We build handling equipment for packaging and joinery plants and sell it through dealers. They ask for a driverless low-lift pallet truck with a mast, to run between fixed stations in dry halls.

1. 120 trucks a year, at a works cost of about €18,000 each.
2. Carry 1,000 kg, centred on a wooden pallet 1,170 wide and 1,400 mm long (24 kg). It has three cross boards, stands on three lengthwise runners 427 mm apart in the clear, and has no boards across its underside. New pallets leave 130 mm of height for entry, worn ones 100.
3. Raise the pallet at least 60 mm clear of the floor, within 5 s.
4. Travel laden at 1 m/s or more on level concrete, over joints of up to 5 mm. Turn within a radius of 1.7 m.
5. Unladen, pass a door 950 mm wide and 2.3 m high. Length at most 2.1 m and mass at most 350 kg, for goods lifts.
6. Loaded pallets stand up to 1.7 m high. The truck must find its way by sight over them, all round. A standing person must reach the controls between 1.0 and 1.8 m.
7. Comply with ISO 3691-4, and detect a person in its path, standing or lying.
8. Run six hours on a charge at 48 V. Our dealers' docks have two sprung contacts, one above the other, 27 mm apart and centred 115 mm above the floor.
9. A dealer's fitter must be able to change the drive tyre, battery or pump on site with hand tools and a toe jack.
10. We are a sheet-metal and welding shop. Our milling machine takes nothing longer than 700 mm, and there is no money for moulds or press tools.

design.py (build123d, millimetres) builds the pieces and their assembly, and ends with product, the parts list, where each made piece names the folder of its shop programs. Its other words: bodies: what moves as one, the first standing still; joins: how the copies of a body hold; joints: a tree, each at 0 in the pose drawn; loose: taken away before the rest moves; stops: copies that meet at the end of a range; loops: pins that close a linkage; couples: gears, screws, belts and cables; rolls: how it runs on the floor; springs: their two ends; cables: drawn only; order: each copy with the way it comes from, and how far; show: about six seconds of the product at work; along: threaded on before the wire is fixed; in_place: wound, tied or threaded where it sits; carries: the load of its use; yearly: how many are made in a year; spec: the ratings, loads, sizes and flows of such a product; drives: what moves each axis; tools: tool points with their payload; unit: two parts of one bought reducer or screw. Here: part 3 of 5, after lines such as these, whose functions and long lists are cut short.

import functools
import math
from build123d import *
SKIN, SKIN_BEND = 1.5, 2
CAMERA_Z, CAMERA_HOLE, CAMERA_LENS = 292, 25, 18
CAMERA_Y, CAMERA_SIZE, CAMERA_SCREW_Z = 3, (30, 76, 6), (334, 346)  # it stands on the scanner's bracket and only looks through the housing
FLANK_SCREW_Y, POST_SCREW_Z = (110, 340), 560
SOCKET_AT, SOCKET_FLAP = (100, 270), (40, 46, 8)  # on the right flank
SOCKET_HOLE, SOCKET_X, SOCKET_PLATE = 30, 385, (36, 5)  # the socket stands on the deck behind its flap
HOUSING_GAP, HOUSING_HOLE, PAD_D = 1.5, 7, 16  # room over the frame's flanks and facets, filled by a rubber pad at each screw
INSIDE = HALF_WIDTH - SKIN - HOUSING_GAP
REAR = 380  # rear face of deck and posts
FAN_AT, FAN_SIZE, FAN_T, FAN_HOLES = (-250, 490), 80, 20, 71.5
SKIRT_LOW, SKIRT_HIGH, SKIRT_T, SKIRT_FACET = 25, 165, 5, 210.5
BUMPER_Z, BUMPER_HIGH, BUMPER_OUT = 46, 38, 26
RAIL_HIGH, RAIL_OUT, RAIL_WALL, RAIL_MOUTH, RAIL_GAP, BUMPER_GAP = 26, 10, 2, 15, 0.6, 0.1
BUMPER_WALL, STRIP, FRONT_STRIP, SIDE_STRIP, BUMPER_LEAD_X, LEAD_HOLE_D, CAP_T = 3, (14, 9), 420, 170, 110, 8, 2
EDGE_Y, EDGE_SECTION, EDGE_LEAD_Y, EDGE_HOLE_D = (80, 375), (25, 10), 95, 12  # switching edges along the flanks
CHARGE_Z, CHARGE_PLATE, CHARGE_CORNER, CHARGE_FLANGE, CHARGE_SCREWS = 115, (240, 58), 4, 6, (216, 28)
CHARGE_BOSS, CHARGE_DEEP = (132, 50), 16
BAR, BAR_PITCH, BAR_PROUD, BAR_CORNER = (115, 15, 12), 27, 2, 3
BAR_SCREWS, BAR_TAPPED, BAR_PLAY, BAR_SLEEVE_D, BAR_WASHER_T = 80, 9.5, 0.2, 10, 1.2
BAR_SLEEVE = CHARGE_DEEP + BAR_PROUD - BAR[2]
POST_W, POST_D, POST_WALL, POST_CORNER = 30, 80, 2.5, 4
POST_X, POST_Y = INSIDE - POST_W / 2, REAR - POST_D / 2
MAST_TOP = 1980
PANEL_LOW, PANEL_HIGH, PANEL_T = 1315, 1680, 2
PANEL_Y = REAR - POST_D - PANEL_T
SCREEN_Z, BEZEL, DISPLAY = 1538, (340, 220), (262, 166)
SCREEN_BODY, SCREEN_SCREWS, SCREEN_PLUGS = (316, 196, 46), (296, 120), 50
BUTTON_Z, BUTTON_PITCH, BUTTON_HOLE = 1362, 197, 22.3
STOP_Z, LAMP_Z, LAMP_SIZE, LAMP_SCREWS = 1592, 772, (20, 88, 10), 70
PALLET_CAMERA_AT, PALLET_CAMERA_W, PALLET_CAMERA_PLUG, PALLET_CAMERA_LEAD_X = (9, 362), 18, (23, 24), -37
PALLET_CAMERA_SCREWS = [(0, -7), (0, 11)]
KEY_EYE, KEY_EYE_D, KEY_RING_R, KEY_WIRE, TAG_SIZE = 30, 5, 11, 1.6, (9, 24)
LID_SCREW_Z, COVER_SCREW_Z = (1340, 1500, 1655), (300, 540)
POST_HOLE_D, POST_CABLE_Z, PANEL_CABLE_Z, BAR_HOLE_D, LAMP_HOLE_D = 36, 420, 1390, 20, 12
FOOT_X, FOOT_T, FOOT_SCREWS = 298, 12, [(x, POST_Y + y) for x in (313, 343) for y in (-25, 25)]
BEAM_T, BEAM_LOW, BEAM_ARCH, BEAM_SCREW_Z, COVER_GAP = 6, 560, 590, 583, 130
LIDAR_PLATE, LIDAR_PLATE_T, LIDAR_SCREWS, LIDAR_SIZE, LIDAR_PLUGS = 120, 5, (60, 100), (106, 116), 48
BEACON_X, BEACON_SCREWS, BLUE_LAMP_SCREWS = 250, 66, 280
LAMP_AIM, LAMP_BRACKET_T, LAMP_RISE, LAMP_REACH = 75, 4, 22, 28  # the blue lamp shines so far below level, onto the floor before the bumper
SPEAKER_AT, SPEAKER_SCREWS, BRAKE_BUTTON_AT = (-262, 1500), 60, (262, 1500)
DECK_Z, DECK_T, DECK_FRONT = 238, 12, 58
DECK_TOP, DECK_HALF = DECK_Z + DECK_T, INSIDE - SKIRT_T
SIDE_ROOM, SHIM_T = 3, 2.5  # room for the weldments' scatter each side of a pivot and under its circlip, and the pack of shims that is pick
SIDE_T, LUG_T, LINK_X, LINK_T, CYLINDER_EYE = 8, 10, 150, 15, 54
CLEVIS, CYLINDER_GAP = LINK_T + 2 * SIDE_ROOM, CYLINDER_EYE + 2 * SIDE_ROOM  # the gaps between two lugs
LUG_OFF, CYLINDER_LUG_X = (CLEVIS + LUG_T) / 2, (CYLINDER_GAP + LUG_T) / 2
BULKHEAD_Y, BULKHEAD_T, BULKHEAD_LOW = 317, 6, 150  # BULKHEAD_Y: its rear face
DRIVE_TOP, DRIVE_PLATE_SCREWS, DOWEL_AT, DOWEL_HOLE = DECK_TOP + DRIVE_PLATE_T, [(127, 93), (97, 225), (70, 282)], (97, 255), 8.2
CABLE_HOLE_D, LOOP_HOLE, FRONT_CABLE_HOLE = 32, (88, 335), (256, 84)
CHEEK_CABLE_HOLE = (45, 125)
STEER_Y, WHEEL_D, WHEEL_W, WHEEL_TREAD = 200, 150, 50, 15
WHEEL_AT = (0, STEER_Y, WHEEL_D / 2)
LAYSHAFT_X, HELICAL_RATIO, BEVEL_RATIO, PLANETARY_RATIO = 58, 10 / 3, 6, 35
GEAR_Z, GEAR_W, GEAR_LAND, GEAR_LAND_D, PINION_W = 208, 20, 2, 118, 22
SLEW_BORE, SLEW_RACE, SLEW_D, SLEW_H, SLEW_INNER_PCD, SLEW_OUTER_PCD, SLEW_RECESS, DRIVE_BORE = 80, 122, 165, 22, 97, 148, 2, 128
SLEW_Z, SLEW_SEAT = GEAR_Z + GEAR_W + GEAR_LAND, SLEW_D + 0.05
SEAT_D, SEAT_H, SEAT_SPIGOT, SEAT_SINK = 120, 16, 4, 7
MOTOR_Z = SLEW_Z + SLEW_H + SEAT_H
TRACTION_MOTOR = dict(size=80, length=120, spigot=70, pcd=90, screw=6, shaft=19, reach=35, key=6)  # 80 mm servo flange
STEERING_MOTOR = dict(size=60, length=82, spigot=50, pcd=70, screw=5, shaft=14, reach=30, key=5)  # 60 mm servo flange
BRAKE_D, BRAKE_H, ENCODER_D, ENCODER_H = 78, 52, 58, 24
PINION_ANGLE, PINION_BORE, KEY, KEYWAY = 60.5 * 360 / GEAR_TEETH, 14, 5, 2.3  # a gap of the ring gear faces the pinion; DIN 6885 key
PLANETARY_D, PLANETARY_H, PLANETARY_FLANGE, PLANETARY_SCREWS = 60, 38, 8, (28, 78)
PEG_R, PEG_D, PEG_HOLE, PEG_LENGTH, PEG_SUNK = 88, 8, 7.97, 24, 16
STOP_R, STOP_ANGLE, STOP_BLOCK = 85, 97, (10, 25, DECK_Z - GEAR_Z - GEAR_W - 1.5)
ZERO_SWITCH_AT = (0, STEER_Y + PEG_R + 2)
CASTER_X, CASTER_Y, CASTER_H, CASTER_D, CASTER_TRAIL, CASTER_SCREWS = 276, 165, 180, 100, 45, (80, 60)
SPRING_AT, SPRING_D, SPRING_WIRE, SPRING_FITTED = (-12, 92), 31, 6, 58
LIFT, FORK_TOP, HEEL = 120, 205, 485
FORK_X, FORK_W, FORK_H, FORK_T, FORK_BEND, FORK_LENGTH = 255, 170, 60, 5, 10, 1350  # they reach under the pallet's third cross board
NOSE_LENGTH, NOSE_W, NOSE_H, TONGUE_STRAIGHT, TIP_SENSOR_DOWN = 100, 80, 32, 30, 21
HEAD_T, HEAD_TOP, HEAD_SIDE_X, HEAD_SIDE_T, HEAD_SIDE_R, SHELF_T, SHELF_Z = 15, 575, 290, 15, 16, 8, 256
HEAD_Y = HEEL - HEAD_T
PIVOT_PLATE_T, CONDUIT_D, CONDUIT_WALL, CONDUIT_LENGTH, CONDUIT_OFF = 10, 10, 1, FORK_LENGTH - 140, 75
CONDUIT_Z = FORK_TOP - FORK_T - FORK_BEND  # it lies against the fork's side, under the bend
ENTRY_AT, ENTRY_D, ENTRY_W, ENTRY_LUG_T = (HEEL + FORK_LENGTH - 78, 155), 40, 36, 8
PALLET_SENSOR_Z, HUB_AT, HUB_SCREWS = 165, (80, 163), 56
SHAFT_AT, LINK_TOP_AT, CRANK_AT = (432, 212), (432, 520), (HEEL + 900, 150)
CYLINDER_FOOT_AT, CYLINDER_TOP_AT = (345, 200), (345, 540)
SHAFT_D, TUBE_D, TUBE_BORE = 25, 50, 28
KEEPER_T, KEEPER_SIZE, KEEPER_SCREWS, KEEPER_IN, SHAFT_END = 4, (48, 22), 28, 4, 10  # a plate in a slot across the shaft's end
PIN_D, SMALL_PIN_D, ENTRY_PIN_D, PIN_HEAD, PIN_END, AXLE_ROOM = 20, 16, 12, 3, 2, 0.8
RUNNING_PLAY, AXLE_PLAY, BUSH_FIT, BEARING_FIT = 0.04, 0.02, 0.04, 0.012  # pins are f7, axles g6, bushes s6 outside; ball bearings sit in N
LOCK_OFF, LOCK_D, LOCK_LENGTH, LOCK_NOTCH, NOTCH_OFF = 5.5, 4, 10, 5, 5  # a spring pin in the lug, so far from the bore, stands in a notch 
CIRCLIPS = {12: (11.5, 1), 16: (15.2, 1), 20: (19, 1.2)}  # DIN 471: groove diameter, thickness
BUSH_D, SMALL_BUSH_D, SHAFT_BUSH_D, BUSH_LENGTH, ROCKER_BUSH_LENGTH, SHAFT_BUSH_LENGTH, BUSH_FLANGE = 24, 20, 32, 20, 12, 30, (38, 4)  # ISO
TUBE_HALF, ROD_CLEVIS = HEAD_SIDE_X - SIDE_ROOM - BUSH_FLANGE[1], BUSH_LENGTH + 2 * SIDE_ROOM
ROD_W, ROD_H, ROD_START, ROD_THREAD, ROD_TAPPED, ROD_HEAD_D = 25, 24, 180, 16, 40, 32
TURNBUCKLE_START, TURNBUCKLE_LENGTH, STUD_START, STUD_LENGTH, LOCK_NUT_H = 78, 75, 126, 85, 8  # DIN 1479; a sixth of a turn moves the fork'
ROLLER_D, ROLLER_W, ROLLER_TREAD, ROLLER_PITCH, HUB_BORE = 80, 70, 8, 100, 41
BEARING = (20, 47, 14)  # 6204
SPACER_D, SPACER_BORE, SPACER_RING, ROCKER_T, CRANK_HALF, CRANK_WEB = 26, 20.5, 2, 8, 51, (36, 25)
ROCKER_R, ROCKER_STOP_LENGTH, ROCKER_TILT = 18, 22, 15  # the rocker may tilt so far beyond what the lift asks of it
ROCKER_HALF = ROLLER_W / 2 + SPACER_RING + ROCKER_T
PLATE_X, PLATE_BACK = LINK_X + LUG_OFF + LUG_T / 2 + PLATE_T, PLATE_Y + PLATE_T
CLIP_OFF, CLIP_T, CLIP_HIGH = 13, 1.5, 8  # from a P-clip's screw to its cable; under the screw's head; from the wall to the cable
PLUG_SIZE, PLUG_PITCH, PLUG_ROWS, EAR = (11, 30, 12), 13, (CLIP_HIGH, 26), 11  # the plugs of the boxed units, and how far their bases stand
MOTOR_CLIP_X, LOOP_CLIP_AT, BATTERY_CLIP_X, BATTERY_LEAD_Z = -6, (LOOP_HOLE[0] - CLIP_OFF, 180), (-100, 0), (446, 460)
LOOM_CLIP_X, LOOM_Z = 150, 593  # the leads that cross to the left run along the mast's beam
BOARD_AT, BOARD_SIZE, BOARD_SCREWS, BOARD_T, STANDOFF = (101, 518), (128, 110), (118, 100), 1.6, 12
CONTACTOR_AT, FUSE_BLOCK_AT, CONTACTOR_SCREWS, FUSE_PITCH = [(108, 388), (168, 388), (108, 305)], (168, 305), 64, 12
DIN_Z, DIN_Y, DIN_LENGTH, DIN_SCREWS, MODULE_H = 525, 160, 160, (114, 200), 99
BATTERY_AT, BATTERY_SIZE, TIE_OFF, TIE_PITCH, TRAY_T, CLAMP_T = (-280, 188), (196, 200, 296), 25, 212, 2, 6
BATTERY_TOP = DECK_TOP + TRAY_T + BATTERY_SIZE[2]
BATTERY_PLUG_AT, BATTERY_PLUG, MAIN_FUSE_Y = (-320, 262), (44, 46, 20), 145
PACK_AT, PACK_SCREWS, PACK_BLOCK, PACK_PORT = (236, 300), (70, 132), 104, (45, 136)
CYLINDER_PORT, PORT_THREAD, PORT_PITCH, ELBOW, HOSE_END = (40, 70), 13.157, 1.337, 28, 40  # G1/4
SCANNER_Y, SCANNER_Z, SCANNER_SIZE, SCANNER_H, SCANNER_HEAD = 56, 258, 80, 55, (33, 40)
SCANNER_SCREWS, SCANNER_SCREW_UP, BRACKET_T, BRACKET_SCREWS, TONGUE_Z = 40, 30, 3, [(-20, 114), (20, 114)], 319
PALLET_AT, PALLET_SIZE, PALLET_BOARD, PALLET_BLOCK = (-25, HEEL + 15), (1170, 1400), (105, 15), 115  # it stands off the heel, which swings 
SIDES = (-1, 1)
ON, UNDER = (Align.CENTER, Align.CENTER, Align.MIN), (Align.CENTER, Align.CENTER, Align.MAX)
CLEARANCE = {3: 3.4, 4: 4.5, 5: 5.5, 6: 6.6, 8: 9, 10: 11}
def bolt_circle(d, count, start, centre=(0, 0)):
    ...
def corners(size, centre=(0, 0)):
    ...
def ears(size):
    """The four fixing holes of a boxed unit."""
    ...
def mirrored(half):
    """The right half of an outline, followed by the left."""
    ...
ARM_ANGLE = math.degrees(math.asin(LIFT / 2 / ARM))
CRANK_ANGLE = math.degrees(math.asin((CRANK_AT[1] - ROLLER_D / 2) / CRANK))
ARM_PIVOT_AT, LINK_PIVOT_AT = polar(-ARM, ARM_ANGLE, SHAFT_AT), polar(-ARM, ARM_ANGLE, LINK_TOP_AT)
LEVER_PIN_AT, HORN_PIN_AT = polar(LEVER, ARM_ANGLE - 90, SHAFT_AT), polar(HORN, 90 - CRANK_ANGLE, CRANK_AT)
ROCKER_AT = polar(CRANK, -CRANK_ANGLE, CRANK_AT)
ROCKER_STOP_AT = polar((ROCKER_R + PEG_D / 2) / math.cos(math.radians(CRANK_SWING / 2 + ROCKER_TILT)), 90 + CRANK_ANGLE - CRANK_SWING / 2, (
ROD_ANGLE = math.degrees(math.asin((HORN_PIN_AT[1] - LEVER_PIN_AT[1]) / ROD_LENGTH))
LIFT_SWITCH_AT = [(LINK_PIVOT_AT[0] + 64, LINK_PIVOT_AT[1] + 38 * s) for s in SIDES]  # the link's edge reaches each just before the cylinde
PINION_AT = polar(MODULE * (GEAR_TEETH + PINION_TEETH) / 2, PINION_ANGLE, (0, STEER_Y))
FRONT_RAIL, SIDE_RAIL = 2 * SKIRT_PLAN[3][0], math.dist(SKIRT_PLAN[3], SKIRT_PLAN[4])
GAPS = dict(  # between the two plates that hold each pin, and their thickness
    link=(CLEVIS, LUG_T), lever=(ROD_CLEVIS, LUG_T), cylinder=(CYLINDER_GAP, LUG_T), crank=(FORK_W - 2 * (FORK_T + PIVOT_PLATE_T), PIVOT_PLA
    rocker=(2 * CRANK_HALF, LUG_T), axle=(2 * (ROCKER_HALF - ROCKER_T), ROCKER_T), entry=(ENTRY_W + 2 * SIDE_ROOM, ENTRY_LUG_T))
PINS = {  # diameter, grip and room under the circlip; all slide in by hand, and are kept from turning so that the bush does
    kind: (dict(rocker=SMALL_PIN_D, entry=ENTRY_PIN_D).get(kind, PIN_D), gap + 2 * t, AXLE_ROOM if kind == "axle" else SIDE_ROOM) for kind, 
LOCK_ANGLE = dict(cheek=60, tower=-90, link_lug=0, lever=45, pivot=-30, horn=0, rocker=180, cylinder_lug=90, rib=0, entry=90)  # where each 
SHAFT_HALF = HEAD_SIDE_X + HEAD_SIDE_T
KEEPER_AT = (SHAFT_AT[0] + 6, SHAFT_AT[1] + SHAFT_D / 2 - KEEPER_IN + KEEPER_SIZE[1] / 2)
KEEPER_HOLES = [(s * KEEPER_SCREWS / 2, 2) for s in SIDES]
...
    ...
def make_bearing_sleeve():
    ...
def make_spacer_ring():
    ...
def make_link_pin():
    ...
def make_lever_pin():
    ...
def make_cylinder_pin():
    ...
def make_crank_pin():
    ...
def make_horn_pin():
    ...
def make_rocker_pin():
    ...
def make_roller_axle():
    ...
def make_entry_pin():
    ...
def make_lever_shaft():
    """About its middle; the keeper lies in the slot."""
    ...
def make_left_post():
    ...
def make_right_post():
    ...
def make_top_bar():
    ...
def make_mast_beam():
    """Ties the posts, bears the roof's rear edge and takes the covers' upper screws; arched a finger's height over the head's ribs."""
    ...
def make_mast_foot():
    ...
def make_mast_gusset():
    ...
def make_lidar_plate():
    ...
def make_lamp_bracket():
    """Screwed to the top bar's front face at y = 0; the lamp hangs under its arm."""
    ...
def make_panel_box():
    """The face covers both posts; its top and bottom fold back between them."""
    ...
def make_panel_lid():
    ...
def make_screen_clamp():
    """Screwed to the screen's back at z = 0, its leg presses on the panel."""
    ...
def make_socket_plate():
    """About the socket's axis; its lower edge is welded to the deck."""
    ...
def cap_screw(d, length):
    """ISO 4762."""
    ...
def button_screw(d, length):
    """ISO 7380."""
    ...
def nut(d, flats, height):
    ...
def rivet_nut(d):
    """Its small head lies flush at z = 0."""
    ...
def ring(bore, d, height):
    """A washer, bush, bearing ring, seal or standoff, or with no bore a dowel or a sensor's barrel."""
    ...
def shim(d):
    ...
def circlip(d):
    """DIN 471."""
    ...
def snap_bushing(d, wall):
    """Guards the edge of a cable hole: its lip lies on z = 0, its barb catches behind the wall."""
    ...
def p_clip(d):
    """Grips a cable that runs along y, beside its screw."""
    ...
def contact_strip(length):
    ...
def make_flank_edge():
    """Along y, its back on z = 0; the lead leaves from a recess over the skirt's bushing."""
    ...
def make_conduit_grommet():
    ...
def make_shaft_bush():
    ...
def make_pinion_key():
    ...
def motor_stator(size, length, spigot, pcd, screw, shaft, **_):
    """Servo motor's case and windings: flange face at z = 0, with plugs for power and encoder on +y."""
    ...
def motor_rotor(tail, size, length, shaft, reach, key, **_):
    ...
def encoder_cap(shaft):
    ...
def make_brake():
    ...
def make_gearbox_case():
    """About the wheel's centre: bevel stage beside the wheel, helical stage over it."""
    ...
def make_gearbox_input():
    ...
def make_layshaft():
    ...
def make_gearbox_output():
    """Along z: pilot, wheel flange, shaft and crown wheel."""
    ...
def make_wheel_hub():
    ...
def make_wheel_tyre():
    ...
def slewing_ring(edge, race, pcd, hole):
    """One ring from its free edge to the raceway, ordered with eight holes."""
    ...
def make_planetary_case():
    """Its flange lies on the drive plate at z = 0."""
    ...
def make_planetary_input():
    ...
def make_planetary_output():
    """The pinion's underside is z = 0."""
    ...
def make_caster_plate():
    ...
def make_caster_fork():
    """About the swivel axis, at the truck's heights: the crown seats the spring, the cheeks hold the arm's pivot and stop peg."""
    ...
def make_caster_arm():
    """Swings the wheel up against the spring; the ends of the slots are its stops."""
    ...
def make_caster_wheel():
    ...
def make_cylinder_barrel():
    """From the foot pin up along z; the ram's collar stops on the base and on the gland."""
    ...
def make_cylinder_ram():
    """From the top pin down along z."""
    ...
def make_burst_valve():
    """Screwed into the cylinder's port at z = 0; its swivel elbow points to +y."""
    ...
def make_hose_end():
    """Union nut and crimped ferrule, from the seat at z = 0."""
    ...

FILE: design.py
def finned_unit(size, rows, columns):
    """A boxed unit on a base with four ears, fins on its face and keyed, latching plugs at its lower end."""
    w, h, deep = size
    with BuildPart() as unit:
        Box(w, h, 3, align=ON)
        Box(w, h - 2 * EAR, deep, align=ON)
        with Locations((0, 0, deep)), GridLocations(10, 0, int(w / 10) - 1, 1):
            Box(5, h, 6, align=UNDER, mode=Mode.SUBTRACT)
        with Locations(*((0, EAR - h / 2, z) for z in rows)), GridLocations(PLUG_PITCH, 0, columns, 1):
            Box(*PLUG_SIZE, align=(Align.CENTER, Align.MAX, Align.CENTER))
        with Locations(*ears(size)):
            Hole(CLEARANCE[4] / 2)
    return unit.part


def make_contactor():
    with BuildPart() as contactor:
        extrude(belt(*((0, s * CONTACTOR_SCREWS / 2, 6) for s in SIDES)), 5, dir=Z)
        revolve(half_section((0, 0), (25, 0), (25, 50, 3), (0, 50)), Axis.Z)
        with Locations((0, 0, 50)), GridLocations(24, 0, 2, 1):
            Cylinder(5, 12, align=ON)
        with GridLocations(0, CONTACTOR_SCREWS, 1, 2):
            Hole(CLEARANCE[4] / 2)
    return contactor.part


def fuse_holder(width, studs):
    """Bolt-down fuses under a cover, with a boot over each stud."""
    with BuildPart() as holder:
        Box(26, CONTACTOR_SCREWS + 12, 5, align=ON)
        Box(width, 52, 14, align=ON)
        with Locations(*((*at, 14) for at in studs)):
            Cylinder(5, 12, align=ON)
        with GridLocations(0, CONTACTOR_SCREWS, 1, 2):
            Hole(CLEARANCE[4] / 2)
    return holder.part


def make_main_fuse():
    return fuse_holder(26, [(0, s * 17) for s in SIDES])


def make_fuse_block():
    return fuse_holder(5 * FUSE_PITCH, [(0, -17), *((k * FUSE_PITCH, 17) for k in range(-2, 3))])


def make_din_rail():  # EN 60715 top-hat rail 35 x 7.5
    with BuildPart() as rail:
        extrude(Plane.YZ * outline(*mirrored([(13.5, 0), (13.5, 6.5), (17.5, 6.5), (17.5, 7.5), (12.5, 7.5), (12.5, 1)])), DIN_LENGTH / 2, both=True)
        with Locations(*((y - DIN_Y, 0) for y in DIN_SCREWS)):
            Hole(CLEARANCE[4] / 2)
    return rail.part


def rail_unit(width, height, deep, ports=()):
    """A module that clips onto the rail, stepped for its terminals, with an Ethernet plug in each port of its face."""
    with BuildPart() as unit:
        half = [(17.5, 7.5), (17.5, 6.5), (16.8, 6.5), (18, 3), (height / 2, 3), (height / 2, deep - 22), (height / 2 - 14, deep - 22), (height / 2 - 14, deep)]
        extrude(Plane.YZ * outline(*mirrored(half)), width / 2, both=True)
        for at in ports:
            with Locations((*at, deep)):
                Box(PLUG_SIZE[0], PLUG_SIZE[2], PLUG_SIZE[1], align=ON)
    return unit.part


def make_scanner():
    """Hangs head down: its body stands on z = 0, with two plugs on top."""
    r, low = SCANNER_HEAD
    with BuildPart() as scanner:
        Box(SCANNER_SIZE, SCANNER_SIZE, SCANNER_H, align=ON)
        fillet(scanner.edges().filter_by(Axis.Z), 4)
        revolve(half_section((0, -low), (r - 4, -low, 4), (r, 0), (0, 0)), Axis.Z)
        with Locations((0, -20, SCANNER_H)), GridLocations(SCANNER_SCREWS, 0, 2, 1):
            Cylinder(7.5, PLUG_SIZE[1], align=ON)
        with Locations(*(facing((s * SCANNER_SCREWS / 2, SCANNER_SIZE / 2, SCANNER_SCREW_UP), Y) for s in SIDES)):
            Hole(4 / 2, 9)
    return scanner.part


def make_lidar():
    with BuildPart() as lidar:
        with BuildSketch():
            RectangleRounded(*LIDAR_SIZE, 14)
        extrude(amount=42)
        with Locations(*(facing((x, LIDAR_SIZE[1] / 2, 22), Y) for x, _ in two(LIDAR_PLUGS))):
            Cylinder(7.5, PLUG_SIZE[1], align=ON)
        revolve(half_section((0, 42), (46, 42), (42, 84), (46, 84), (46, 96, 5), (0, 96)), Axis.Z)
        with Locations(*corners(LIDAR_SCREWS)):
            Hole(5 / 2, 10)
    return lidar.part


def panel_device(head, behind, thread=14):
    """A device for a 22 mm hole: the (radius, z) line of its head in front of z = 0, an M22 barrel behind."""
    with BuildPart() as device:
        revolve(half_section((0, -behind), (10, -behind), (10, -thread), (11, -thread), (11, 0), *head), Axis.Z)
    return device.part


def make_push_button():
    return panel_device([(13, 0), (13, 1.5), (11, 3), (9.5, 3), (9.5, 2), (9, 2), (9, 3.5, 1), (0, 3.5)], 36)


def make_stop_button():
    return panel_device([(14, 0), (14, 7), (9, 8), (9, 13), (17, 13), (17, 23, 4), (0, 26)], 46)


def make_front_camera():
    """A flat case with its face at z = 0, about the lens."""
    width, height, t = CAMERA_SIZE
    with BuildPart() as camera:
        with BuildSketch():
            with Locations((0, (height - width) / 2)):
                RectangleRounded(width, height, 6)
        extrude(amount=-t)
        revolve(half_section((0, 0), (CAMERA_LENS / 2, 0), (CAMERA_LENS / 2, CAMERA_Y + 1.5), (7, CAMERA_Y + 1.5), (6, CAMERA_Y), (0, CAMERA_Y + 1.5)), Axis.Z)
        with Locations(*((0, z - CAMERA_Z) for z in CAMERA_SCREW_Z)):
            Hole(3 / 2)
    return camera.part


def make_charge_socket():
    return panel_device([(14, 0), (14, 3), (9, 3), (9, -12), (0, -12)], 36)


def make_socket_flap():
    """Snaps into the housing; its sprung lid is shut."""
    width, height, t = SOCKET_FLAP
    with BuildPart() as flap:
        add(snap_bushing(SOCKET_HOLE, SKIN))
        with BuildSketch():
            RectangleRounded(width, height, 4)
            Circle(SOCKET_HOLE / 2, mode=Mode.SUBTRACT)
        extrude(amount=2.5)
        with BuildSketch(Plane.XY.offset(2.5)):
            RectangleRounded(width - 3, height - 3, 4)
        extrude(amount=t - 4)
        with Locations(upright(0, (height / 2 - 5, t - 3))):  # hinge
            Cylinder(3, width - 10)
    return flap.part


def make_key_switch():
    with BuildPart() as switch:
        add(panel_device([(14, 0), (14, 4), (11, 8), (0, 8)], 40))
        extrude(Plane.YZ * outline(*mirrored([(4, 8), (4, 14), (11, 18, 3), (11, 36, 7)])), 1.2, both=True)
        with Locations(upright(0, (0, KEY_EYE))):
            Hole(KEY_EYE_D / 2, 2)
    return switch.part


def make_key_ring():
    with BuildPart() as key_ring:
        Torus(KEY_RING_R, KEY_WIRE / 2)
    return key_ring.part


def make_key_tag():
    """Hangs from its eye, whose axis is x."""
    d, length = TAG_SIZE
    with BuildPart() as tag:
        extrude(Plane.YZ * belt((0, 0, d / 2), (0, -d, d / 2 - 1)), 1, both=True)
        revolve(half_section((0, -length), (d / 2, -length, 3), (d / 2, -6, 2), (0, -6)), Axis.Z)
        with Locations(upright(0)):
            Hole(KEY_EYE_D / 2, 2)
    return tag.part


def make_touchscreen():
    """The bezel lies on the panel at z = 0."""
    with BuildPart() as screen:
        with BuildSketch():
            RectangleRounded(*BEZEL, 8)
        extrude(amount=7)
        chamfer(screen.edges().group_by(Axis.Z)[-1], 3)
        with BuildSketch():
            RectangleRounded(*SCREEN_BODY[:2], 4)
        extrude(amount=-SCREEN_BODY[2])
        with Locations((0, 0, 7)):
            Box(DISPLAY[0] + 24, DISPLAY[1] + 24, 1, align=UNDER, mode=Mode.SUBTRACT)
            Box(DISPLAY[0] + 3, DISPLAY[1] + 3, 4, align=UNDER, mode=Mode.SUBTRACT)
        with Locations((0, -SCREEN_BODY[1] / 2, -SCREEN_BODY[2])):  # bay for the plugs
            Box(5 * SCREEN_PLUGS, PLUG_SIZE[1], 26, align=(Align.CENTER, Align.MIN, Align.MIN), mode=Mode.SUBTRACT)
            with Locations((0, 0, PLUG_SIZE[2])), GridLocations(SCREEN_PLUGS, 0, 5, 1):
                Box(*PLUG_SIZE, align=(Align.CENTER, Align.MIN, Align.CENTER))
        with Locations(*((*at, -SCREEN_BODY[2]) for at in corners(SCREEN_SCREWS))):
            Hole(4 / 2, 9)
    return screen.part


def make_display():
    with BuildPart() as glass:
        Box(*DISPLAY, 3, align=ON)
    return glass.part


def make_pallet_camera():
    """Its head overhangs the panel's rear edge and looks 45 degrees down, at the forks' tips; a prop steadies the plug on its left."""
    reach, high = PALLET_CAMERA_PLUG
    with BuildPart() as camera:
        extrude(Plane.YZ * outline((-14, 0), (22, 0), (42, 20), (42, 28), (-14, 28)), PALLET_CAMERA_W / 2, both=True)
        fillet(camera.edges().group_by(Axis.Z)[-1].filter_by(Axis.Y), 3)
        with Locations(facing((0, 33, 11), Y - Z)):
            Cylinder(7, 6, align=ON)
        with Locations(upright(-reach, (0, high))):
            Cylinder(3, reach, align=ON)
        with Locations((5 - reach, 0, 0)):
            Box(7, 8, high + 4, align=ON)
        with Locations(*PALLET_CAMERA_SCREWS):
            Hole(4 / 2, 9)
    return camera.part


def strip_unit(size, screws):
    """A lamp, resistor or sensor hub along y, with two sunk fixing holes that leave 5 under the screws' heads."""
    with BuildPart() as unit:
        Box(*size, align=ON)
        fillet(unit.edges().group_by(Axis.Z)[-1], 2)
        with Locations((0, 0, size[2])), GridLocations(0, screws, 1, 2):
            CounterBoreHole(CLEARANCE[4] / 2, 4, size[2] - 5)
    return unit.part


def roof_unit(r, height):
    """Beacon or antenna: a dome on a base with two ears."""
    with BuildPart() as unit:
        extrude(belt(*((s * BEACON_SCREWS / 2, 0, 7) for s in SIDES)), 5, dir=Z)
        revolve(half_section((0, 0), (r + 1, 0), (r + 1, 10), (r, 10), (r - 2, height, 10), (0, height)), Axis.Z)
        with GridLocations(BEACON_SCREWS, 0, 2, 1):
            Hole(CLEARANCE[4] / 2)
    return unit.part


def make_fan():
    with BuildPart() as fan:
        with BuildSketch():
            RectangleRounded(FAN_SIZE, FAN_SIZE, 4)
            Circle(FAN_SIZE / 2 - 2, mode=Mode.SUBTRACT)
            Circle(17)
            with PolarLocations(27, 7):
                Rectangle(26, 5, rotation=20)
            with GridLocations(FAN_HOLES, FAN_HOLES, 2, 2):
                Circle(4 / 2, mode=Mode.SUBTRACT)
        extrude(amount=FAN_T)
    return fan.part


def make_speaker():
    with BuildPart() as speaker:
        with BuildSketch():
            RectangleRounded(SPEAKER_SCREWS + 12, SPEAKER_SCREWS + 12, 6)
        extrude(amount=8)
        revolve(half_section((0, 8), (32, 8), (20, 22), (20, 36), (0, 36)), Axis.Z)
        Cone(30, 10, 10, align=ON, mode=Mode.SUBTRACT)
        with GridLocations(SPEAKER_SCREWS, SPEAKER_SCREWS, 2, 2):
            Hole(4 / 2)
    return speaker.part


def make_pallet():
    """Its three cross boards lie on z = 0."""
    (width, length), (board, t) = PALLET_SIZE, PALLET_BOARD
    with BuildPart() as pallet:
        with Locations((0, length / 2, 0)), GridLocations(0, (length - 140) / 2, 1, 3):
            Box(width, 140, t, align=ON)
        with Locations((0, length / 2, t)), GridLocations((width - board) / 6, 0, 7, 1):
            Box(board, length, t, align=ON)
        with Locations((0, length / 2, 0)), GridLocations((width - board) / 2, (length - 140) / 2, 3, 3):
            Box(board, 140, PALLET_BLOCK, align=UNDER)
        with Locations((0, length / 2, -PALLET_BLOCK)), GridLocations((width - board) / 2, 0, 3, 1):
            Box(board, length, t, align=UNDER)
    return pallet.part


# Places

FORKS = [s * FORK_X for s in SIDES]
LINKS = [s * LINK_X for s in SIDES]
LUGS = [x + s * LUG_OFF for x in LINKS for s in SIDES]
ROLLERS = [upright(x, (ROCKER_AT[0] + s * ROLLER_PITCH / 2, ROCKER_AT[1])) for x in FORKS for s in SIDES]
CONDUITS = [facing((s * (FORK_X - CONDUIT_OFF), HEEL, CONDUIT_Z), Y) for s in SIDES]
CASTERS = [Pos(s * CASTER_X, CASTER_Y) for s in SIDES]
RODS = [upright(x, LEVER_PIN_AT, ROD_ANGLE) * Plane.YZ.location for x in FORKS]
STEERING_AXIS, WHEEL = Pos(0, STEER_Y), upright(0, WHEEL_AT[1:])
PLANETARY = Pos(*PINION_AT, DRIVE_TOP) * Rot(0, 0, PINION_ANGLE - 180)
PINION = Pos(*PINION_AT, GEAR_Z) * Rot(0, 0, PINION_ANGLE - 180)
TRACTION, STEERING = STEERING_AXIS * Pos(0, 0, MOTOR_Z), PLANETARY * Pos(0, 0, PLANETARY_H)
CHARGER, SCREEN, BOARD = fronting((0, CHARGE_Z), SKIN), fronting((0, SCREEN_Z), PANEL_Y), fronting(BOARD_AT, PLATE_BACK - STANDOFF)

FAN, SPEAKER, HUB = fronting(FAN_AT, REAR), fronting(SPEAKER_AT, REAR), fronting(HUB_AT, HEAD_Y) * Rot(0, 0, 90)
LAMP_BRACKETS = [Pos(s * BLUE_LAMP_SCREWS / 2, REAR - POST_D, MAST_TOP - POST_W / 2) for s in SIDES]
BLUE_LAMP = Pos(0, REAR - POST_D, MAST_TOP - POST_W / 2) * LAMP_SEAT * Rot(0, 0, 90)
POST_LAMPS = [Pos(s * (INSIDE - POST_W), POST_Y, LAMP_Z) * Rot(0, 0, -90 * s) * Plane.XZ.location for s in SIDES]
BUTTONS = [fronting((k * BUTTON_PITCH, BUTTON_Z), PANEL_Y) for k in (-1, 0, 1)]
KEY_HANG = (KEY_EYE_D - KEY_WIRE) / 2 - 0.1  # from the middle of an eye to the ring's wire
KEY_RING = BUTTONS[0] * Pos(0, -KEY_HANG - KEY_RING_R, KEY_EYE)
STOP_BUTTONS = [facing((s * INSIDE, POST_Y, STOP_Z), X * s) for s in SIDES]
BRAKE_BUTTON = fronting(BRAKE_BUTTON_AT, REAR + SKIN) * FLIP
POST_NUTS = [place for s in SIDES for place in (*(facing((s * POST_X, REAR, z), Y) for z in LID_SCREW_Z + COVER_SCREW_Z), facing((s * INSIDE, POST_Y, POST_SCREW_Z), X * s))]
LAMP_NUTS = [place * Pos(0, s * pitch / 2) for place, pitch in (
    *((lamp, LAMP_SCREWS) for lamp in POST_LAMPS), *((Pos(s * BEACON_X, POST_Y, MAST_TOP) * Rot(0, 0, 90), BEACON_SCREWS) for s in SIDES)) for s in SIDES]
BRACKET_NUTS = [place * Plane.XZ.location for place in LAMP_BRACKETS]
CLIPS = [*PLATE_CLIPS, fronting(LOOP_CLIP_AT, BULKHEAD_Y) * FLIP, *(fronting((s * LOOM_CLIP_X, LOOM_Z - CLIP_OFF), REAR - BEAM_T) * Rot(0, 0, 90) for s in SIDES)]
MAIN_FUSE = Pos(BATTERY_AT[0] + TIE_OFF, MAIN_FUSE_Y, BATTERY_TOP + CLAMP_T)
BURST_VALVE = upright(CYLINDER_PORT[0], (CYLINDER_FOOT_AT[0], CYLINDER_FOOT_AT[1] + CYLINDER_PORT[1]))
HOSE_ENDS = [facing((PACK_AT[0] - PACK_BLOCK / 2 - 12, PACK_AT[1] + PACK_PORT[0], DECK_TOP + PACK_PORT[1]), -X), BURST_VALVE * facing((0, 19, ELBOW), Y)]
SWITCH_PORTS = [(x, z) for z in (24, 0, -24) for x in (-7, 7)]
SENSORS = [  # the sensing face, and how far behind it the lock nut stands
    (Pos(*ZERO_SWITCH_AT, DECK_Z), DRIVE_TOP - DECK_Z),
    *((facing((LINK_X - LINK_T / 2 - 1.5, *at), -X), (CLEVIS - LINK_T) / 2 - 1.5 + LUG_T) for at in LIFT_SWITCH_AT),
    (fronting((0, PALLET_SENSOR_Z), HEEL), HEAD_T),
    *((fronting((x, FORK_TOP - TIP_SENSOR_DOWN), HEEL + FORK_LENGTH), FORK_T) for x in FORKS)]
PIN_PLACES = {  # the middle of each pin's grip, x toward its spring pin
    "link": [upright(x, at, LOCK_ANGLE[plate]) for at, plate in ((ARM_PIVOT_AT, "cheek"), (LINK_PIVOT_AT, "tower"), (LINK_TOP_AT, "link_lug")) for x in LINKS],
    "lever": [upright(x, LEVER_PIN_AT, ARM_ANGLE + LOCK_ANGLE["lever"]) for x in FORKS],
    "crank": [upright(x, CRANK_AT, LOCK_ANGLE["pivot"]) for x in FORKS], "horn": [upright(x, HORN_PIN_AT, LOCK_ANGLE["horn"] - CRANK_ANGLE) for x in FORKS],
    "rocker": [upright(x, ROCKER_AT, LOCK_ANGLE["rocker"] - CRANK_ANGLE) for x in FORKS],
    "cylinder": [upright(0, CYLINDER_FOOT_AT, LOCK_ANGLE["cylinder_lug"]), upright(0, CYLINDER_TOP_AT, LOCK_ANGLE["rib"])],
    "axle": [place * Rot(0, 0, 180 * (k % 2)) for k, place in enumerate(ROLLERS)], "entry": [upright(x, ENTRY_AT, LOCK_ANGLE["entry"]) for x in FORKS]}
LOCK_PINS = [place * Pos(PINS[kind][0] / 2 + LOCK_OFF, 0, PINS[kind][1] / 2 + PIN_HEAD) for kind, places in PIN_PLACES.items() for place in places]
KEEPER = upright(SHAFT_HALF, KEEPER_AT)


def each(places, piece, z=0):
    """A copy at each place, shifted along that place's z."""
    return [place * Pos(0, 0, z) * piece for place in places]


def on(place, points, z=0):
    return [place * Pos(*at, z) for at in points]


def pairs(places, apart):
    """Two places either side of each, along its z."""
    return [place * Pos(0, 0, s * apart) for place in places for s in SIDES]


def level(points, z):
    return on(Location(), points, z)


def two(pitch):
    return [(s * pitch / 2, 0) for s in SIDES]


def pins(kind, piece):
    return each(PIN_PLACES[kind], piece, PINS[kind][1] / 2)


def clips(kind):
    d, grip, room = PINS[kind]
    return each(PIN_PLACES[kind], circlip(d), -grip / 2 - room - CIRCLIPS[d][1] - 0.05)


def shims(kind):
    """Three packs on each pin: inside either plate, and under the circlip."""
    (d, grip, _), half = PINS[kind], GAPS[kind][0] / 2
    return each([place * Pos(0, 0, z) for place in PIN_PLACES[kind] for z in (half - SHIM_T, -half, -grip / 2 - SHIM_T)], shim(d))


def bushes(places, bore=PIN_D, d=BUSH_D, length=BUSH_LENGTH):
    return each(places, ring(bore, d + BUSH_FIT, length), -length / 2)


if __name__ == "__main__":
    assembly = Compound(children=[
        Location() * make_housing_shell(),  # Housing shell-1
        Location() * make_chin(),  # Chin-1
        Location() * make_roof(),  # Roof-1
        Location() * make_slot_liner(),  # Slot liner-1
        *each(HOUSING_SCREWS, button_screw(5, 8)),  # Housing screw
        *each([*HOUSING_SCREWS[2:], *FLANK_POST_SCREWS], ring(CLEARANCE[5], PAD_D, HOUSING_GAP), -SKIN - HOUSING_GAP),  # Housing pad
        fronting((0, 0), REAR + SKIN) * make_left_cover(),  # Left cover-1
        fronting((0, 0), REAR + SKIN) * make_right_cover(),  # Right cover-1
        *each([facing((x, REAR + SKIN, z), Y) for x, z in COVER_SCREWS], button_screw(5, 8)),  # Cover screw
        FAN * make_fan(),  # Fan-1
        *each(on(FAN * FLIP, corners((FAN_HOLES, FAN_HOLES))), button_screw(4, 10), SKIN),  # Fan screw
        fronting((0, CAMERA_Z), CAMERA_Y) * make_front_camera(),  # Front camera-1
        *each(CAMERA_BACK, cap_screw(3, 8), BRACKET_T),  # Camera screw
        FLAP * make_socket_flap(),  # Socket flap-1
        SOCKET * Pos(0, 0, -SOCKET_PLATE[1] / 2) * make_socket_plate(),  # Socket plate-1
        SOCKET * make_charge_socket(),  # Charge socket-1
        SOCKET * Pos(0, 0, -SOCKET_PLATE[1] - 4) * nut(22, 25, 4),  # Socket nut-1
        FRONT_RAIL_PLACE * make_front_rail(),  # Front rail-1
        *each([side_rail_place(s) for s in SIDES], make_side_rail()),  # Side rail
        *each(RAIL_SCREWS, button_screw(4, 6), RAIL_WALL),  # Rail screw
        FRONT_RAIL_PLACE * Pos(BUMPER_LEAD_X, 0, -SKIRT_T) * FLIP * snap_bushing(LEAD_HOLE_D, SKIRT_T),  # Lead bushing-1
        FRONT_RAIL_PLACE * make_front_bumper(),  # Front bumper-1
        *each([side_rail_place(s) for s in SIDES], make_side_bumper()),  # Side bumper
        FRONT_RAIL_PLACE * Pos(0, 0, RAIL_OUT + BUMPER_WALL) * contact_strip(FRONT_STRIP),  # Front strip-1
        *each([side_rail_place(s) for s in SIDES], contact_strip(SIDE_STRIP), RAIL_OUT + BUMPER_WALL),  # Side strip
        *each([side_rail_place(s) * Pos((SIDE_RAIL - BUMPER_GAP) / 2, 0) * Rot(0, FLUSH, 0) * Plane.YZ.location for s in SIDES], make_bumper_cap()),  # Bumper cap
        *each([Pos(s * INSIDE, EDGE_LEAD_Y, BUMPER_Z) * Rot(0, 90 * s, 0) for s in SIDES], make_flank_edge()),  # Flank edge
        *each([place * FLIP for place in EDGE_LEADS], snap_bushing(EDGE_HOLE_D, SKIRT_T), SKIRT_T),  # Edge bushing
        *each(EDGE_CLIPS, p_clip(4)),  # Edge clip
        CHARGER * make_charging_plate(),  # Charging plate-1
        *each(on(CHARGER, [(0, s * BAR_PITCH / 2) for s in SIDES]), make_charging_bar(), CHARGE_FLANGE + BAR_PROUD - BAR[2]),  # Charging bar
        *each(on(CHARGER * FLIP, corners((BAR_SCREWS, BAR_PITCH))), ring(5.3, BAR_SLEEVE_D, BAR_SLEEVE), CHARGE_DEEP - CHARGE_FLANGE - BAR_SLEEVE),  # Bar sleeve
        *each(on(CHARGER * FLIP, corners((BAR_SCREWS, BAR_PITCH))), ring(5.3, 15, BAR_WASHER_T), CHARGE_DEEP - CHARGE_FLANGE),  # Bar washer
        *each(on(CHARGER * FLIP, corners((BAR_SCREWS, BAR_PITCH))), cap_screw(5, 14), CHARGE_DEEP - CHARGE_FLANGE + BAR_WASHER_T),  # Bar screw
        *each(on(CHARGER, corners(CHARGE_SCREWS)), button_screw(4, 10), CHARGE_FLANGE),  # Charging plate screw

        Pos(0, 0, DECK_Z) * make_deck(),  # Deck-1
        Location() * make_skirt(),  # Skirt-1
        *each([upright(s * (DECK_HALF - SIDE_T / 2)) for s in SIDES], make_side_plate()),  # Side plate
        *each([upright(s * (LINK_X + LUG_OFF)) for s in SIDES], make_outer_cheek()),  # Outer cheek
        *each([upright(s * (LINK_X - LUG_OFF)) for s in SIDES], make_inner_cheek()),  # Inner cheek
        *each([upright(x) for x in LUGS], make_tower()),  # Tower
        *each([upright(s * CYLINDER_LUG_X) for s in SIDES], make_cylinder_lug()),  # Cylinder lug
        fronting((0, 0), BULKHEAD_Y - BULKHEAD_T / 2) * make_bulkhead(),  # Bulkhead-1
        *each([STEERING_AXIS * Rot(0, 0, 90 + s * STOP_ANGLE) * Pos(STOP_R + STOP_BLOCK[0] / 2, s * STOP_BLOCK[1] / 2) for s in SIDES], make_steering_stop(), DECK_Z),  # Steering stop
        *each(level([LOOP_HOLE, FRONT_CABLE_HOLE], DECK_TOP), snap_bushing(CABLE_HOLE_D, DECK_T)),  # Deck bushing
        upright(LINK_X + LUG_OFF + LUG_T / 2, CHEEK_CABLE_HOLE) * snap_bushing(CABLE_HOLE_D, LUG_T),  # Cheek bushing-1
        Pos(0, 0, DECK_TOP) * make_drive_plate(),  # Drive plate-1
        *each(level(mirrored([DOWEL_AT]), DECK_Z), ring(0, PEG_D, PEG_LENGTH)),  # Drive plate dowel
        *each(level(mirrored(DRIVE_PLATE_SCREWS), DRIVE_TOP), cap_screw(10, 25)),  # Drive plate screw

        Pos(*WHEEL_AT) * make_gearbox_case(),  # Gearbox case-1
        Pos(*WHEEL_AT) * make_gearbox_input(),  # Gearbox input-1
        Pos(*WHEEL_AT) * Pos(LAYSHAFT_X, 0) * make_layshaft(),  # Layshaft-1
        WHEEL * make_gearbox_output(),  # Gearbox output-1
        *each([WHEEL * Pos(0, 0, z) for z in (33, 76)], ring(25.05, 47, 15)),  # Taper bearing
        WHEEL * Pos(0, 0, 29) * ring(25.05, 40, 4),  # Shaft seal-1
        WHEEL * make_wheel_hub(),  # Wheel hub-1
        WHEEL * make_wheel_tyre(),  # Wheel tyre-1
        *each(on(WHEEL * FLIP, bolt_circle(52, 6, 0)), cap_screw(8, 20), -2),  # Wheel screw
        STEERING_AXIS * Pos(0, 0, GEAR_Z) * make_ring_gear(),  # Ring gear-1
        Pos(0, STEER_Y + PEG_R, GEAR_Z + GEAR_W - PEG_SUNK) * ring(0, PEG_D, PEG_LENGTH),  # Steering peg-1
        STEERING_AXIS * Pos(0, 0, SLEW_Z) * slewing_ring(SLEW_BORE / 2, SLEW_RACE / 2, SLEW_INNER_PCD, CLEARANCE[6]),  # Slewing inner ring-1
        STEERING_AXIS * Pos(0, 0, SLEW_Z) * slewing_ring(SLEW_D / 2, SLEW_RACE / 2 + 0.05, SLEW_OUTER_PCD, 6),  # Slewing outer ring-1
        *each(on(STEERING_AXIS, bolt_circle(SLEW_OUTER_PCD, 8, 22.5)), cap_screw(6, 25), DRIVE_TOP),  # Slewing screw
        TRACTION * Pos(0, 0, -SEAT_H) * make_motor_seat(),  # Motor seat-1
        *each(on(TRACTION, bolt_circle(SLEW_INNER_PCD, 8, 22.5)), cap_screw(6, 65), -SEAT_SINK),  # Turntable screw
        TRACTION * motor_stator(**TRACTION_MOTOR),  # Traction stator-1
        TRACTION * motor_rotor(BRAKE_H + 8, **TRACTION_MOTOR),  # Traction rotor-1
        TRACTION * Pos(0, 0, TRACTION_MOTOR["length"]) * make_brake(),  # Traction brake-1
        TRACTION * Pos(0, 0, TRACTION_MOTOR["length"] + BRAKE_H) * encoder_cap(TRACTION_MOTOR["shaft"]),  # Traction encoder-1
        *each(on(TRACTION, bolt_circle(TRACTION_MOTOR["pcd"], 4, 45)), cap_screw(6, 20), 10),  # Traction motor screw
        PLANETARY * make_planetary_case(),  # Planetary case-1
        PLANETARY * make_planetary_input(),  # Planetary input-1
        PINION * make_planetary_output(),  # Planetary output-1
        *each(on(PLANETARY, corners(PLANETARY_SCREWS)), cap_screw(6, 16), PLANETARY_FLANGE),  # Planetary screw
        PINION * make_pinion(),  # Pinion-1
        PINION * Pos(PINION_BORE / 2 - 3, 0, 3) * make_pinion_key(),  # Pinion key-1
        PINION * Pos(0, 0, -2) * ring(5.3, 20, 2),  # Pinion washer-1
        PINION * Pos(0, 0, -2) * FLIP * cap_screw(5, 12),  # Pinion screw-1
        STEERING * motor_stator(**STEERING_MOTOR),  # Steering stator-1
        STEERING * motor_rotor(8, **STEERING_MOTOR),  # Steering rotor-1
        STEERING * Pos(0, 0, STEERING_MOTOR["length"]) * encoder_cap(STEERING_MOTOR["shaft"]),  # Steering encoder-1
        *each(on(STEERING, bolt_circle(STEERING_MOTOR["pcd"], 4, 45)), cap_screw(5, 20), 10),  # Steering motor screw

        *each(CASTERS, make_caster_carrier(), CASTER_H),  # Caster carrier
        *each(CASTERS, make_caster_plate(), CASTER_H),  # Caster plate
        *each(CASTERS, make_caster_fork()),  # Caster fork
        *each(CASTERS, make_caster_arm()),  # Caster arm
        *each([place * Pos(0, *SPRING_AT) for place in CASTERS], ring(SPRING_D - 2 * SPRING_WIRE, SPRING_D, SPRING_FITTED)),  # Caster spring
        *each([place * upright(0, (CASTER_TRAIL, CASTER_D / 2)) for place in CASTERS], make_caster_wheel()),  # Caster wheel
        *each([at for place in CASTERS for at in on(place * FLIP, corners(CASTER_SCREWS), -CASTER_H)], cap_screw(8, 16), 5),  # Caster screw

        *each([Pos(x, HEEL, FORK_TOP) for x in FORKS], make_fork()),  # Fork
        *each([Pos(x, HEEL + FORK_LENGTH - NOSE_LENGTH, FORK_TOP - FORK_T) for x in FORKS], make_fork_nose()),  # Fork nose
        *each(pairs([upright(x, CRANK_AT) for x in FORKS], sum(GAPS["crank"]) / 2), make_pivot_plate()),  # Pivot plate
        *each(pairs([upright(x, ENTRY_AT) for x in FORKS], sum(GAPS["entry"]) / 2), make_entry_lug()),  # Entry lug
        *each(PIN_PLACES["entry"], make_entry_roller()),  # Entry roller
        *each(CONDUITS, make_conduit()),  # Conduit
        *each([place * end for end in (Pos(0, 0, CONDUIT_LENGTH), Pos(0, 0, -HEAD_T) * FLIP) for place in CONDUITS], make_conduit_grommet()),  # Conduit grommet
        fronting((0, 0), HEEL) * make_head_plate(),  # Head plate-1
        *each([upright(s * (HEAD_SIDE_X + HEAD_SIDE_T / 2)) for s in SIDES], make_head_side()),  # Head side
        *each([Pos(0, 0, z) for z in (SHELF_Z + SHELF_T / 2, HEAD_TOP - SHELF_T / 2)], make_head_shelf()),  # Head shelf
        *each([upright(s * CYLINDER_LUG_X) for s in SIDES], make_head_rib()),  # Head rib
        *each([upright(x) for x in LUGS], make_link_lug()),  # Link lug
        HUB * strip_unit((22, 70, 18), HUB_SCREWS),  # Sensor hub-1
        *each(on(HUB * Rot(0, 0, 90), two(HUB_SCREWS)), cap_screw(4, 10), 5),  # Hub screw

        upright(0, SHAFT_AT) * make_lever_tube(),  # Lever tube-1
        *each([upright(x, SHAFT_AT, ARM_ANGLE) for x in LINKS], make_lift_arm()),  # Lift arm
        *each(pairs([upright(x, SHAFT_AT, ARM_ANGLE) for x in FORKS], sum(GAPS["lever"]) / 2), make_rod_lever()),  # Rod lever
        *each([facing((s * TUBE_HALF, *SHAFT_AT), X * s) for s in SIDES], make_shaft_bush()),  # Shaft bush
        *each([upright(x, LINK_TOP_AT, ARM_ANGLE) for x in LINKS], make_upper_link()),  # Upper link
        *bushes(PIN_PLACES["link"], length=LINK_T),  # Link bush
        *bushes(PIN_PLACES["lever"]),  # Adjuster bush
        Pos(0, *CYLINDER_FOOT_AT) * make_cylinder_barrel(),  # Cylinder barrel-1
        Pos(0, *CYLINDER_TOP_AT) * make_cylinder_ram(),  # Cylinder ram-1
        BURST_VALVE * make_burst_valve(),  # Burst valve-1
        *each(HOSE_ENDS, make_hose_end()),  # Hose end
        *each([upright(x, LEVER_PIN_AT, ROD_ANGLE) for x in FORKS], make_push_rod()),  # Push rod
        *each(RODS, make_rod_adjuster()),  # Rod adjuster
        *each(RODS, nut(ROD_THREAD, 24, LOCK_NUT_H), TURNBUCKLE_START - LOCK_NUT_H),  # Adjuster nut
        *each(RODS, nut(ROD_THREAD, 24, TURNBUCKLE_LENGTH), TURNBUCKLE_START),  # Turnbuckle
        *each(RODS, nut(ROD_THREAD, 24, LOCK_NUT_H), TURNBUCKLE_START + TURNBUCKLE_LENGTH),  # Left-hand nut
        *each(RODS, ring(0, ROD_THREAD, STUD_LENGTH), STUD_START),  # Rod stud
        *each(RODS, nut(ROD_THREAD, 24, LOCK_NUT_H), ROD_START - LOCK_NUT_H),  # Stud nut
        *each(PIN_PLACES["horn"], make_rod_head()),  # Rod head
        *bushes(pairs(PIN_PLACES["horn"], CRANK_HALF - SIDE_ROOM - BUSH_LENGTH / 2)),  # Rod head bush
        *each(pairs([upright(x, CRANK_AT, -CRANK_ANGLE) for x in FORKS], CRANK_HALF + LUG_T / 2), make_crank_plate()),  # Crank plate
        *each([upright(x, CRANK_AT, -CRANK_ANGLE) * Pos(CRANK_WEB[0], 0) for x in FORKS], make_crank_web()),  # Crank web
        *each(pairs([upright(x, CRANK_AT, -CRANK_ANGLE) * Pos(*ROCKER_STOP_AT) for x in FORKS], CRANK_HALF + LUG_T - ROCKER_STOP_LENGTH / 2), ring(0, PEG_D, ROCKER_STOP_LENGTH), -ROCKER_STOP_LENGTH / 2),  # Rocker stop
        *bushes(pairs(PIN_PLACES["crank"], GAPS["crank"][0] / 2 - SIDE_ROOM - BUSH_LENGTH / 2)),  # Crank bush
        *bushes(pairs(PIN_PLACES["rocker"], CRANK_HALF - SIDE_ROOM - ROCKER_BUSH_LENGTH / 2), SMALL_PIN_D, SMALL_BUSH_D, ROCKER_BUSH_LENGTH),  # Rocker bush
        *each(pairs([upright(x, ROCKER_AT) for x in FORKS], ROCKER_HALF - ROCKER_T / 2), make_rocker_plate()),  # Rocker plate
        *each(ROLLERS, make_roller_hub()),  # Roller hub
        *each(ROLLERS, make_roller_tyre()),  # Roller tyre
        *each(pairs(ROLLERS, (ROLLER_W - BEARING[2]) / 2), ring(28.8, *BEARING[1:]), -BEARING[2] / 2),  # Bearing outer ring
        *each(pairs(ROLLERS, (ROLLER_W - BEARING[2]) / 2), ring(BEARING[0], 28.6, BEARING[2]), -BEARING[2] / 2),  # Bearing inner ring
        *each(ROLLERS, make_bearing_sleeve()),  # Bearing sleeve
        *each(pairs(ROLLERS, (ROLLER_W + SPACER_RING) / 2), make_spacer_ring()),  # Spacer ring
        *pins("link", make_link_pin()),  # Link pin
        *pins("lever", make_lever_pin()),  # Lever pin
        *pins("cylinder", make_cylinder_pin()),  # Cylinder pin
        *pins("crank", make_crank_pin()),  # Crank pin
        *pins("horn", make_horn_pin()),  # Horn pin
        *pins("rocker", make_rocker_pin()),  # Rocker pin
        *pins("axle", make_roller_axle()),  # Roller axle
        *pins("entry", make_entry_pin()),  # Entry pin

        upright(0, SHAFT_AT) * make_lever_shaft(),  # Lever shaft-1
        KEEPER * Pos(0, 0, KEEPER_T / 2) * make_shaft_keeper(),  # Shaft keeper-1
        *each(on(KEEPER, KEEPER_HOLES), cap_screw(6, 16), KEEPER_T),  # Keeper screw
        *each(LOCK_PINS, ring(LOCK_D - 1.6, LOCK_D + BUSH_FIT, LOCK_LENGTH), -LOCK_LENGTH),  # Lock pin
        *clips("link"),  # Link pin circlip
        *clips("lever"),  # Lever pin circlip
        *clips("cylinder"),  # Cylinder pin circlip
        *clips("crank"),  # Crank pin circlip
        *clips("horn"),  # Horn pin circlip
        *clips("rocker"),  # Rocker pin circlip
        *clips("axle"),  # Roller axle circlip
        *clips("entry"),  # Entry pin circlip
        *shims("link"),  # Link pin shim
        *shims("lever"),  # Lever pin shim
        *shims("cylinder"),  # Cylinder pin shim
        *shims("crank"),  # Crank pin shim
        *shims("horn"),  # Horn pin shim
        *shims("rocker"),  # Rocker pin shim
        *shims("entry"),  # Entry pin shim
        *each([facing((s * HEAD_SIDE_X, *SHAFT_AT), X * -s) for s in SIDES], shim(SHAFT_D)),  # Shaft shim

        Pos(-POST_X, POST_Y) * make_left_post(),  # Left post-1
        Pos(POST_X, POST_Y) * make_right_post(),  # Right post-1
        Pos(0, POST_Y, MAST_TOP - POST_W / 2) * make_top_bar(),  # Top bar-1
        *each([Pos(0, POST_Y, DECK_TOP + FOOT_T / 2) * Rot(0, 0, 90 - 90 * s) for s in SIDES], make_mast_foot()),  # Mast foot
        *each([Pos(s * (INSIDE - POST_W), POST_Y, DECK_TOP + FOOT_T) * Rot(0, 0, 90 + 90 * s) * Plane.XZ.location for s in SIDES], make_mast_gusset()),  # Mast gusset
        fronting((0, 0), REAR - BEAM_T / 2) * make_mast_beam(),  # Mast beam-1
        *each(POST_NUTS, rivet_nut(5)),  # Post rivet nut
        *each([place * Pos(0, 0, HOUSING_GAP * (k % 6 == 5)) for k, place in enumerate(POST_NUTS)], button_screw(5, 12), SKIN),  # Post screw
        *each(LAMP_NUTS + BRACKET_NUTS, rivet_nut(4)),  # Lamp rivet nut
        *each([*each(LAMP_NUTS, Location(), 5), *each(BRACKET_NUTS, Location(), LAMP_BRACKET_T)], cap_screw(4, 16)),  # Lamp screw
        *each([facing((s * (INSIDE - POST_W), POST_Y, z), X * -s) for z in (POST_CABLE_Z, PANEL_CABLE_Z) for s in SIDES], snap_bushing(POST_HOLE_D, POST_WALL)),  # Post bushing
        *each([facing((x, REAR, MAST_TOP - POST_W / 2), Y) for x, _ in two(LIDAR_PLUGS)], snap_bushing(BAR_HOLE_D, POST_WALL)),  # Bar bushing
        fronting((0, MAST_TOP - POST_W / 2), REAR - POST_D) * snap_bushing(LAMP_HOLE_D, POST_WALL),  # Lamp bushing-1
        *each(level(mirrored(FOOT_SCREWS), DECK_TOP + FOOT_T), cap_screw(10, 25)),  # Mast screw
        Pos(0, POST_Y, MAST_TOP + LIDAR_PLATE_T / 2) * make_lidar_plate(),  # Lidar plate-1
        Pos(0, POST_Y, MAST_TOP + LIDAR_PLATE_T) * make_lidar(),  # Lidar-1
        *each(on(Pos(0, POST_Y, MAST_TOP) * FLIP, corners(LIDAR_SCREWS)), cap_screw(5, 12)),  # Lidar screw
        Pos(BEACON_X, POST_Y, MAST_TOP) * roof_unit(24, 40),  # Beacon-1
        Pos(-BEACON_X, POST_Y, MAST_TOP) * roof_unit(24, 24),  # Antenna-1
        *each(LAMP_BRACKETS, make_lamp_bracket()),  # Lamp bracket
        BLUE_LAMP * strip_unit((18, BLUE_LAMP_SCREWS + 20, 30), BLUE_LAMP_SCREWS),  # Blue lamp-1
        *each([place * LAMP_SEAT for place in LAMP_BRACKETS], cap_screw(4, 10), 5),  # Blue lamp screw
        *each(POST_LAMPS, strip_unit(LAMP_SIZE, LAMP_SCREWS)),  # Post lamp
        Location() * make_panel_box(),  # Panel box-1
        fronting((0, 0), REAR + SKIN) * make_panel_lid(),  # Panel lid-1
        SPEAKER * make_speaker(),  # Speaker-1
        *each(on(SPEAKER * FLIP, corners((SPEAKER_SCREWS, SPEAKER_SCREWS))), button_screw(4, 10), SKIN),  # Speaker screw
        SCREEN * make_touchscreen(),  # Touchscreen-1
        SCREEN * Pos(0, 0, 3) * make_display(),  # Display-1
        *each([SCREEN * FLIP * Rot(0, 0, 90 - 90 * s) * Pos(SCREEN_SCREWS[0] / 2, 0) for s in SIDES], make_screen_clamp(), SCREEN_BODY[2]),  # Screen clamp
        *each(on(SCREEN * FLIP, corners(SCREEN_SCREWS)), cap_screw(4, 8), SCREEN_BODY[2] + PANEL_T),  # Screen screw
        BUTTONS[0] * make_key_switch(),  # Key switch-1
        KEY_RING * make_key_ring(),  # Key ring-1
        KEY_RING * Pos(0, -KEY_RING_R - KEY_HANG) * Rot(-90, 0, 0) * make_key_tag(),  # Key tag-1
        BUTTONS[1] * make_push_button(),  # Start button-1
        BUTTONS[2] * make_push_button(),  # Reset button-1
        BRAKE_BUTTON * make_push_button(),  # Brake button-1
        *each([*each(BUTTONS, Location(), -PANEL_T), BRAKE_BUTTON * Pos(0, 0, -SKIN)], nut(22, 25, 4), -4),  # Button nut
        *each(STOP_BUTTONS, make_stop_button()),  # Stop button
        *each(STOP_BUTTONS, nut(22, 25, 4), -POST_WALL - 4),  # Stop button nut
        Pos(*PALLET_CAMERA_AT, PANEL_HIGH) * make_pallet_camera(),  # Pallet camera-1
        *each([place * FLIP for place in on(Pos(*PALLET_CAMERA_AT, PANEL_HIGH), PALLET_CAMERA_SCREWS)], cap_screw(4, 8), PANEL_T),  # Pallet camera screw
        Pos(PALLET_CAMERA_LEAD_X, PALLET_CAMERA_AT[1], PANEL_HIGH) * snap_bushing(LAMP_HOLE_D, PANEL_T),  # Panel bushing-1
